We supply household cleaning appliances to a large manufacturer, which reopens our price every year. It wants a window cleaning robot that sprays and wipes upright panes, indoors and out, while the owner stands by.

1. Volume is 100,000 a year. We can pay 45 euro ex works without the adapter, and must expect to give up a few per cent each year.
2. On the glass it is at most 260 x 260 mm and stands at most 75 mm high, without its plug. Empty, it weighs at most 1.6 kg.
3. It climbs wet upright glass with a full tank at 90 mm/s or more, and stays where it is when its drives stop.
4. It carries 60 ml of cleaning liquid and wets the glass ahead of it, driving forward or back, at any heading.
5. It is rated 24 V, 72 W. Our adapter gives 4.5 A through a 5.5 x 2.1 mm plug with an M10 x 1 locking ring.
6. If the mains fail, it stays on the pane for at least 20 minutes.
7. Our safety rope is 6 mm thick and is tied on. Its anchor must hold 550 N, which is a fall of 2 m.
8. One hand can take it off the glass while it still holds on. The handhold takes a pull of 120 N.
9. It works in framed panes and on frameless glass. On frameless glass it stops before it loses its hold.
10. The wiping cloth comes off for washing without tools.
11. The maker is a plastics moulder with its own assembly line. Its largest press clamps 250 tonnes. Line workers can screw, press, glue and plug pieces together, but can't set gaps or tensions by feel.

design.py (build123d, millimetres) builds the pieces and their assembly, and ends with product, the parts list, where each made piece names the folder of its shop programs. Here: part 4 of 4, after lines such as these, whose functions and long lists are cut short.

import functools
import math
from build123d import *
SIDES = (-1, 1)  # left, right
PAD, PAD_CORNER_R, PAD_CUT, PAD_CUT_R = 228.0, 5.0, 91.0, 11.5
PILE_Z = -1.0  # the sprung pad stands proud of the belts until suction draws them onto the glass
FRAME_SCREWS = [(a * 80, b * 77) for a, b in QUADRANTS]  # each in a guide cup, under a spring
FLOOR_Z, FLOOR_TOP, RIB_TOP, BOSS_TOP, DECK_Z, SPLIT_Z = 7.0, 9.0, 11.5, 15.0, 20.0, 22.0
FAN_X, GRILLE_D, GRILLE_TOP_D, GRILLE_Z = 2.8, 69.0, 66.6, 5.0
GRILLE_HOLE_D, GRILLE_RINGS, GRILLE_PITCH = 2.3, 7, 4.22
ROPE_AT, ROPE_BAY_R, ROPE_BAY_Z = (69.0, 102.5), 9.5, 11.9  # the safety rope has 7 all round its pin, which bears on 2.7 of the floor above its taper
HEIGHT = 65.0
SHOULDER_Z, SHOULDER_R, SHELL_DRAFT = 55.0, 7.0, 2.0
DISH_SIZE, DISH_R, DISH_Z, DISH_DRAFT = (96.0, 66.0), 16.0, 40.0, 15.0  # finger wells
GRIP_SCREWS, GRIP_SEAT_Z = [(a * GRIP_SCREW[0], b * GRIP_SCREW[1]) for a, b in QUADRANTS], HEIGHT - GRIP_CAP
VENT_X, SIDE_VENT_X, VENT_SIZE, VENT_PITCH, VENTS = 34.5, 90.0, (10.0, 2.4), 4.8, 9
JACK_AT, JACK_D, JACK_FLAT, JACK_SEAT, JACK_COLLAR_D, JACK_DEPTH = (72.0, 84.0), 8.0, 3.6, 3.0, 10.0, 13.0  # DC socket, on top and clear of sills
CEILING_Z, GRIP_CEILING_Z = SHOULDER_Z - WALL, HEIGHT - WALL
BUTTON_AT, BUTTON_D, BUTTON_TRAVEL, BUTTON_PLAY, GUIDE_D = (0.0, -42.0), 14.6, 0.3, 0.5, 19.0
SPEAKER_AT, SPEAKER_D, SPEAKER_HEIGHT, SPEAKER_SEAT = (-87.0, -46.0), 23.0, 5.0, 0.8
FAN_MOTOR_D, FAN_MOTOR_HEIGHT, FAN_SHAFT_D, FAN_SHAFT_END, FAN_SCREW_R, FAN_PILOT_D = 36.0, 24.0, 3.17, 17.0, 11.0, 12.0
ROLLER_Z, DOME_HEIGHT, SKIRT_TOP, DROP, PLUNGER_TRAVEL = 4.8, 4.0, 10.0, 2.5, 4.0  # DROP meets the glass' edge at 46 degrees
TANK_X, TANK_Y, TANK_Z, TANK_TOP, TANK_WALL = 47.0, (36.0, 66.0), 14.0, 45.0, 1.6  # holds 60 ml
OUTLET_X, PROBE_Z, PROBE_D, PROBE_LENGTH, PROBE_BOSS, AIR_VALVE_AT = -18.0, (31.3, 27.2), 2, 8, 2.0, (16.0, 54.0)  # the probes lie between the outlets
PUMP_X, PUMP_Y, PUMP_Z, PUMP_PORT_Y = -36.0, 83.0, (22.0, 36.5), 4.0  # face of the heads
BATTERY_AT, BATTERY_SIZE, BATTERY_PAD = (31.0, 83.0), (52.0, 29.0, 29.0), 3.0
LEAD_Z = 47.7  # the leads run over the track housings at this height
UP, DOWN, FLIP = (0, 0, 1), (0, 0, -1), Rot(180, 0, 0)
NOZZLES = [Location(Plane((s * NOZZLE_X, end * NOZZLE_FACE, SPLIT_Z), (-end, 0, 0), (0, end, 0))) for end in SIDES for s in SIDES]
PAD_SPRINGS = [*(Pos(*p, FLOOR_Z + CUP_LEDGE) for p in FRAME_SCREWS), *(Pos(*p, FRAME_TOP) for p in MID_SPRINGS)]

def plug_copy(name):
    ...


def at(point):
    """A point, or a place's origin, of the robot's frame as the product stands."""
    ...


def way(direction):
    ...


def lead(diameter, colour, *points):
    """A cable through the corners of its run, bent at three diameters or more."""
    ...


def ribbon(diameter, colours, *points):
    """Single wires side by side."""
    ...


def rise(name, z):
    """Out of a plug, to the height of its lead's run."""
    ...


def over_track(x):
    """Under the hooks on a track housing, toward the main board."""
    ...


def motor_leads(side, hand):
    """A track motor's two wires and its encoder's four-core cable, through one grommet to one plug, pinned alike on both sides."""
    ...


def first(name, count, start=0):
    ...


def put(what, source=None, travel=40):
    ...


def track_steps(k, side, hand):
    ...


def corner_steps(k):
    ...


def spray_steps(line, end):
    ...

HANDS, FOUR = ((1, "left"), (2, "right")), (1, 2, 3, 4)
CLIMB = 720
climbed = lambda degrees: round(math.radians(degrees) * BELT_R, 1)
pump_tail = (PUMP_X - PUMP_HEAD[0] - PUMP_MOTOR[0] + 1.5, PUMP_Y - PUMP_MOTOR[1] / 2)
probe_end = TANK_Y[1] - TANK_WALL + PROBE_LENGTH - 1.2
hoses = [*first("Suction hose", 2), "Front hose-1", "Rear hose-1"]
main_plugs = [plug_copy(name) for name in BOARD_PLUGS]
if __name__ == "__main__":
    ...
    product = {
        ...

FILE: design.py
        # Supply rails:
        #   24 V 4.5 A from the outside adapter: locking DC socket (5 A), supply lead (2 x 0.5 mm2), VH plug (10 A), 5 A fuse, diode, to the bus.
        #     The robot takes 2.75 A (66 W) at work, and 4.15 A with every drive at its limit while it charges.
        #   14.8 V from the battery (three cores with its thermistor), through a 3 A fuse, a self-holding switch and a diode to the same bus.
        #     A CN3704 charges it at 0.29 A to 16.8 V: it precharges, ends the charge, and stops when the thermistor is too cold or too hot.
        #   5 V 2 A from the bus by a step-down converter: pumps and sound. 3.3 V 0.6 A from 5 V: controller and sensors.
        # Loads and inputs:
        #   Fan motor, 1.6 A at 3000 Pa and 2.3 A at most, 18 W on the battery: its own driver; one cable of four cores (supply, ground, speed, tacho).
        #   Track motors, 0.35 A each and 0.7 A at most: a DRV8870 each; two wires, and four cores for the encoder. The new worms must lock without brakes; those drawn have little margin.
        #   Pumps, 0.3 A on 5 V: a transistor and a diode each; two cores. Speaker: a PAM8302; two cores, on a plug that fits no pump's header.
        #   Optical switches: three cores each to the controller. Level probes: a wire each.
        #   Button with its two lamps: four cores; a long press stops all drives. Without mains the bridges lose their current reference, and only the fan runs.
        # The socket's, the button's and the speaker's leads are drawn without the slack that lets the shell lie beside the chassis
        "cables": [
            *ribbon(1.8, "red black", (*JACK_AT, SHOULDER_Z - JACK_DEPTH), (*JACK_AT, 34), (JACK_AT[0] - 4, 71, 34), (63.5, 60, LEAD_Z), over_track(63.5)[1], *rise("supply", LEAD_Z)[::-1]),
            *ribbon(1.4, "red yellow black", (54.8, 77, RIB_TOP + BATTERY_SIZE[2]), (54.8, 77, LEAD_Z), (58.6, 50, LEAD_Z), over_track(58.6)[1], *rise("battery", LEAD_Z)[::-1]),
            lead(3.0, "black", (FAN_X, -FAN_MOTOR_D / 2, 38), *rise("fan", 38)[::-1]),
            *(wire for s, (_, hand) in zip(SIDES, HANDS) for wire in motor_leads(s, hand)),
            *ribbon(1.1, "red blue", (*pump_tail, PUMP_Z[1]), (pump_tail[0], 70, PUMP_Z[1]), (-60.5, 60, LEAD_Z), over_track(-60.5)[1], *rise("front pump", LEAD_Z)[::-1]),
            *ribbon(1.1, "red blue", (*pump_tail, PUMP_Z[0]), (pump_tail[0], 68, PUMP_Z[0]), (-75, 62, LEAD_Z), *over_track(-64.5), *rise("rear pump", LEAD_Z)[::-1]),
            *(wire for k in (1, 2) for wire in ribbon(1.0, "red white black", *rise(f"sensor {k}", 44), *rise(f"corner {k}", 44)[::-1])),
            *(wire for k, s in ((3, 1), (4, -1)) for wire in ribbon(
                1.0, "red white black", *rise(f"sensor {k}", LEAD_Z), (s * 80, 56, LEAD_Z), (s * 69, 34, LEAD_Z), over_track(s * 69)[1], *rise(f"corner {k}", LEAD_Z)[::-1])),
            *(lead(1.1, "green", (OUTLET_X + PROBE_D / 2, probe_end, z), (x, probe_end, z), (x, probe_end, LEAD_Z), (run, 40, LEAD_Z), (run, -40 - drop, LEAD_Z),
                   *((px + drop / 2 - 1, py, pz) for px, py, pz in rise("probes", LEAD_Z)[::-1]))
              for z, x, run, drop in zip(PROBE_Z, (-1.5, 1.5), (53.6, 55.4), (0, 4))),
            *ribbon(1.0, "red white green black", *rise("key", 38), *rise("button", 38)[::-1]),
            *ribbon(1.0, "red black", (*SPEAKER_AT, CEILING_Z - SPEAKER_SEAT - SPEAKER_HEIGHT), (*SPEAKER_AT, 41), (-79, -64, 41), *rise("speaker", 41)[::-1]),
        ],
        "order": [
            put("Chassis-1"), put(["Window-1", "Pressure tube-1", "Fan gasket-1", *first("Track gasket", 2)], UP),
            put("Rope pin-1", UP, 25),
            *(step for s, (k, hand) in zip(SIDES, HANDS) for step in (track_steps(k, s, hand), put(f"@{hand} track", UP, 50))),
            put(first("Bay strip", 4), DOWN, 15), put([*first("Strip screw", 4), *first("Tie screw", 2, 4)], DOWN, 20), put(first("Tie screw", 4), UP),
            *(step for k in FOUR for step in (corner_steps(k), put(f"@corner {k}", UP, 50))), put(first("Corner screw", 8), UP),
            {"group": "fan", "steps": [
                put(["Fan motor-1", "Fan motor shaft-1"]),  # it stands in the nest with its shaft's tail on the anvil
                put("Fan housing-1", DOWN, 20), put(first("Fan motor screw", 3), DOWN, 25),
                {"group": "impeller", "steps": [put("Impeller bush-1"), put("Impeller-1", UP, 12), put("Impeller shroud-1", DOWN, 10)]}, put("@impeller", DOWN, 20),
                put("Fan base-1", DOWN, 10), put(first("Fan mount", 4), UP, 25)]},
            put("@fan", UP, 45), put(first("Fan screw", 4), UP),
            {"group": "tank", "steps": [
                put("Tank-1"), put(first("Level probe", 2), (0, 1, 0), 15), put("Air valve-1", UP, 15), put("Wick-1", DOWN, 35), put("Tank base-1", DOWN, 10), put("Neck seal-1", DOWN, 10)]},
            put("@tank", UP, 50), put(first("Tank screw", 3), UP),
            {"group": "pumps", "steps": [put("Pump cradle-1"), put(first("Pump", 2), (1, 0, 0), 25)]}, put("@pumps", UP),
            spray_steps(1, -1), put("@spray line 1", UP), spray_steps(2, 1), put("@spray line 2", UP),
            {"group": "main board", "steps": [put("Main board-1"), put(main_plugs, UP, 15)]}, put("@main board", UP), put(first("Board screw", 4), UP),
            {"put": hoses, "in_place": "threaded"},  # laid by hand and pushed on their tails
            put("Battery-1", UP), put("Battery pad-1", UP, 15),
            {"group": "shell", "steps": [
                put("Top shell-1"), put(["Light guide-1", "Speaker-1"], DOWN, 45), put(["Grip cap-1", "DC socket-1"], UP, 20),
                put([*first("Grip screw", 4), "Socket washer-1"], DOWN), put("Socket nut-1", DOWN),
                {"group": "key", "steps": [put("Button board-1"), put(["Key switch-1", "Key switch stem-1"], UP, 10), put(plug_copy("key"), DOWN, 10), put("Button-1", UP, 10)]},
                put("@key", DOWN, 45), put(first("Button screw", 2), DOWN)]},
            put("@shell", UP, 50), put(first("Shell screw", 4), DOWN, 45),
            put(["Frame gasket-1", *first("Pad spring", len(PAD_SPRINGS))], DOWN, 15), put("Pad frame-1", DOWN, 15), put(first("Frame screw", len(FRAME_SCREWS)), DOWN, 20),
            put(["Hook tape-1", "Port cover-1", "Filler plug-1"], DOWN, 15),
            {"group": "pad", "steps": [put("Pad backing-1"), put("Pad core-1", DOWN, 10), put("Pad face-1", DOWN, 10), {"put": ["Outer binding-1", "Inner binding-1"], "in_place": "wound"}]},  # folded round the edge as they are sewn
            put("@pad", DOWN, 20),
        ],
        "show": [
            {"move": {"button": BUTTON_TRAVEL}, "seconds": 0.3}, {"move": {"button": 0}, "light": True, "seconds": 0.3},
            {"move": {"fan": 1080, "pad": -PILE_Z, **{f"plunger {k}": DROP for k in FOUR}}, "seconds": 0.8},  # the fan sucks it onto the glass
            {"move": {"fan": 5040, "left track": CLIMB, "right track": CLIMB, "roll": climbed(CLIMB)}, "seconds": 2.4, "steady": True},
            {"move": {"fan": 5760, "plunger 1": 0, "plunger 2": 0}, "seconds": 0.4},  # the upper plungers drop past the edge
            {"move": {"fan": 9720, "left track": 0, "right track": 0, "roll": 0, "plunger 1": DROP, "plunger 2": DROP}, "seconds": 2.4, "steady": True},
        ],
        "spec": {
            "size": [PAD, HEIGHT + DROP, PAD], "grams": 1400, "volts": 24, "watts": 72,
            "loads": [{"on": "Rope pin-1", "newtons": 550, "way": way((0, 1, 0)), "at": at((*ROPE_AT, (ROPE_BAY_Z + DECK_Z) / 2))},  # the rope catches a fall of 2 m
                      {"on": "Grip cap-1", "newtons": 120, "way": way(UP), "at": at((0, 0, GRIP_SEAT_Z))}],  # pulled off the glass with the fan running
            "flows": [{"of": "air", "in": at((FAN_X + GRILLE_PITCH, 0, GRILLE_Z + 1)), "out": at((VENT_X, 0, DISH_Z - 1)), "bore": 2},
                      *({"of": "water", "in": at((OUTLET_X, TANK_Y[1] + 1, z)), "out": at(NOZZLES[k] * Pos(0, 0, -1)), "bore": 0.8} for z, k in zip(PUMP_Z, (2, 0)))],
        },
    }
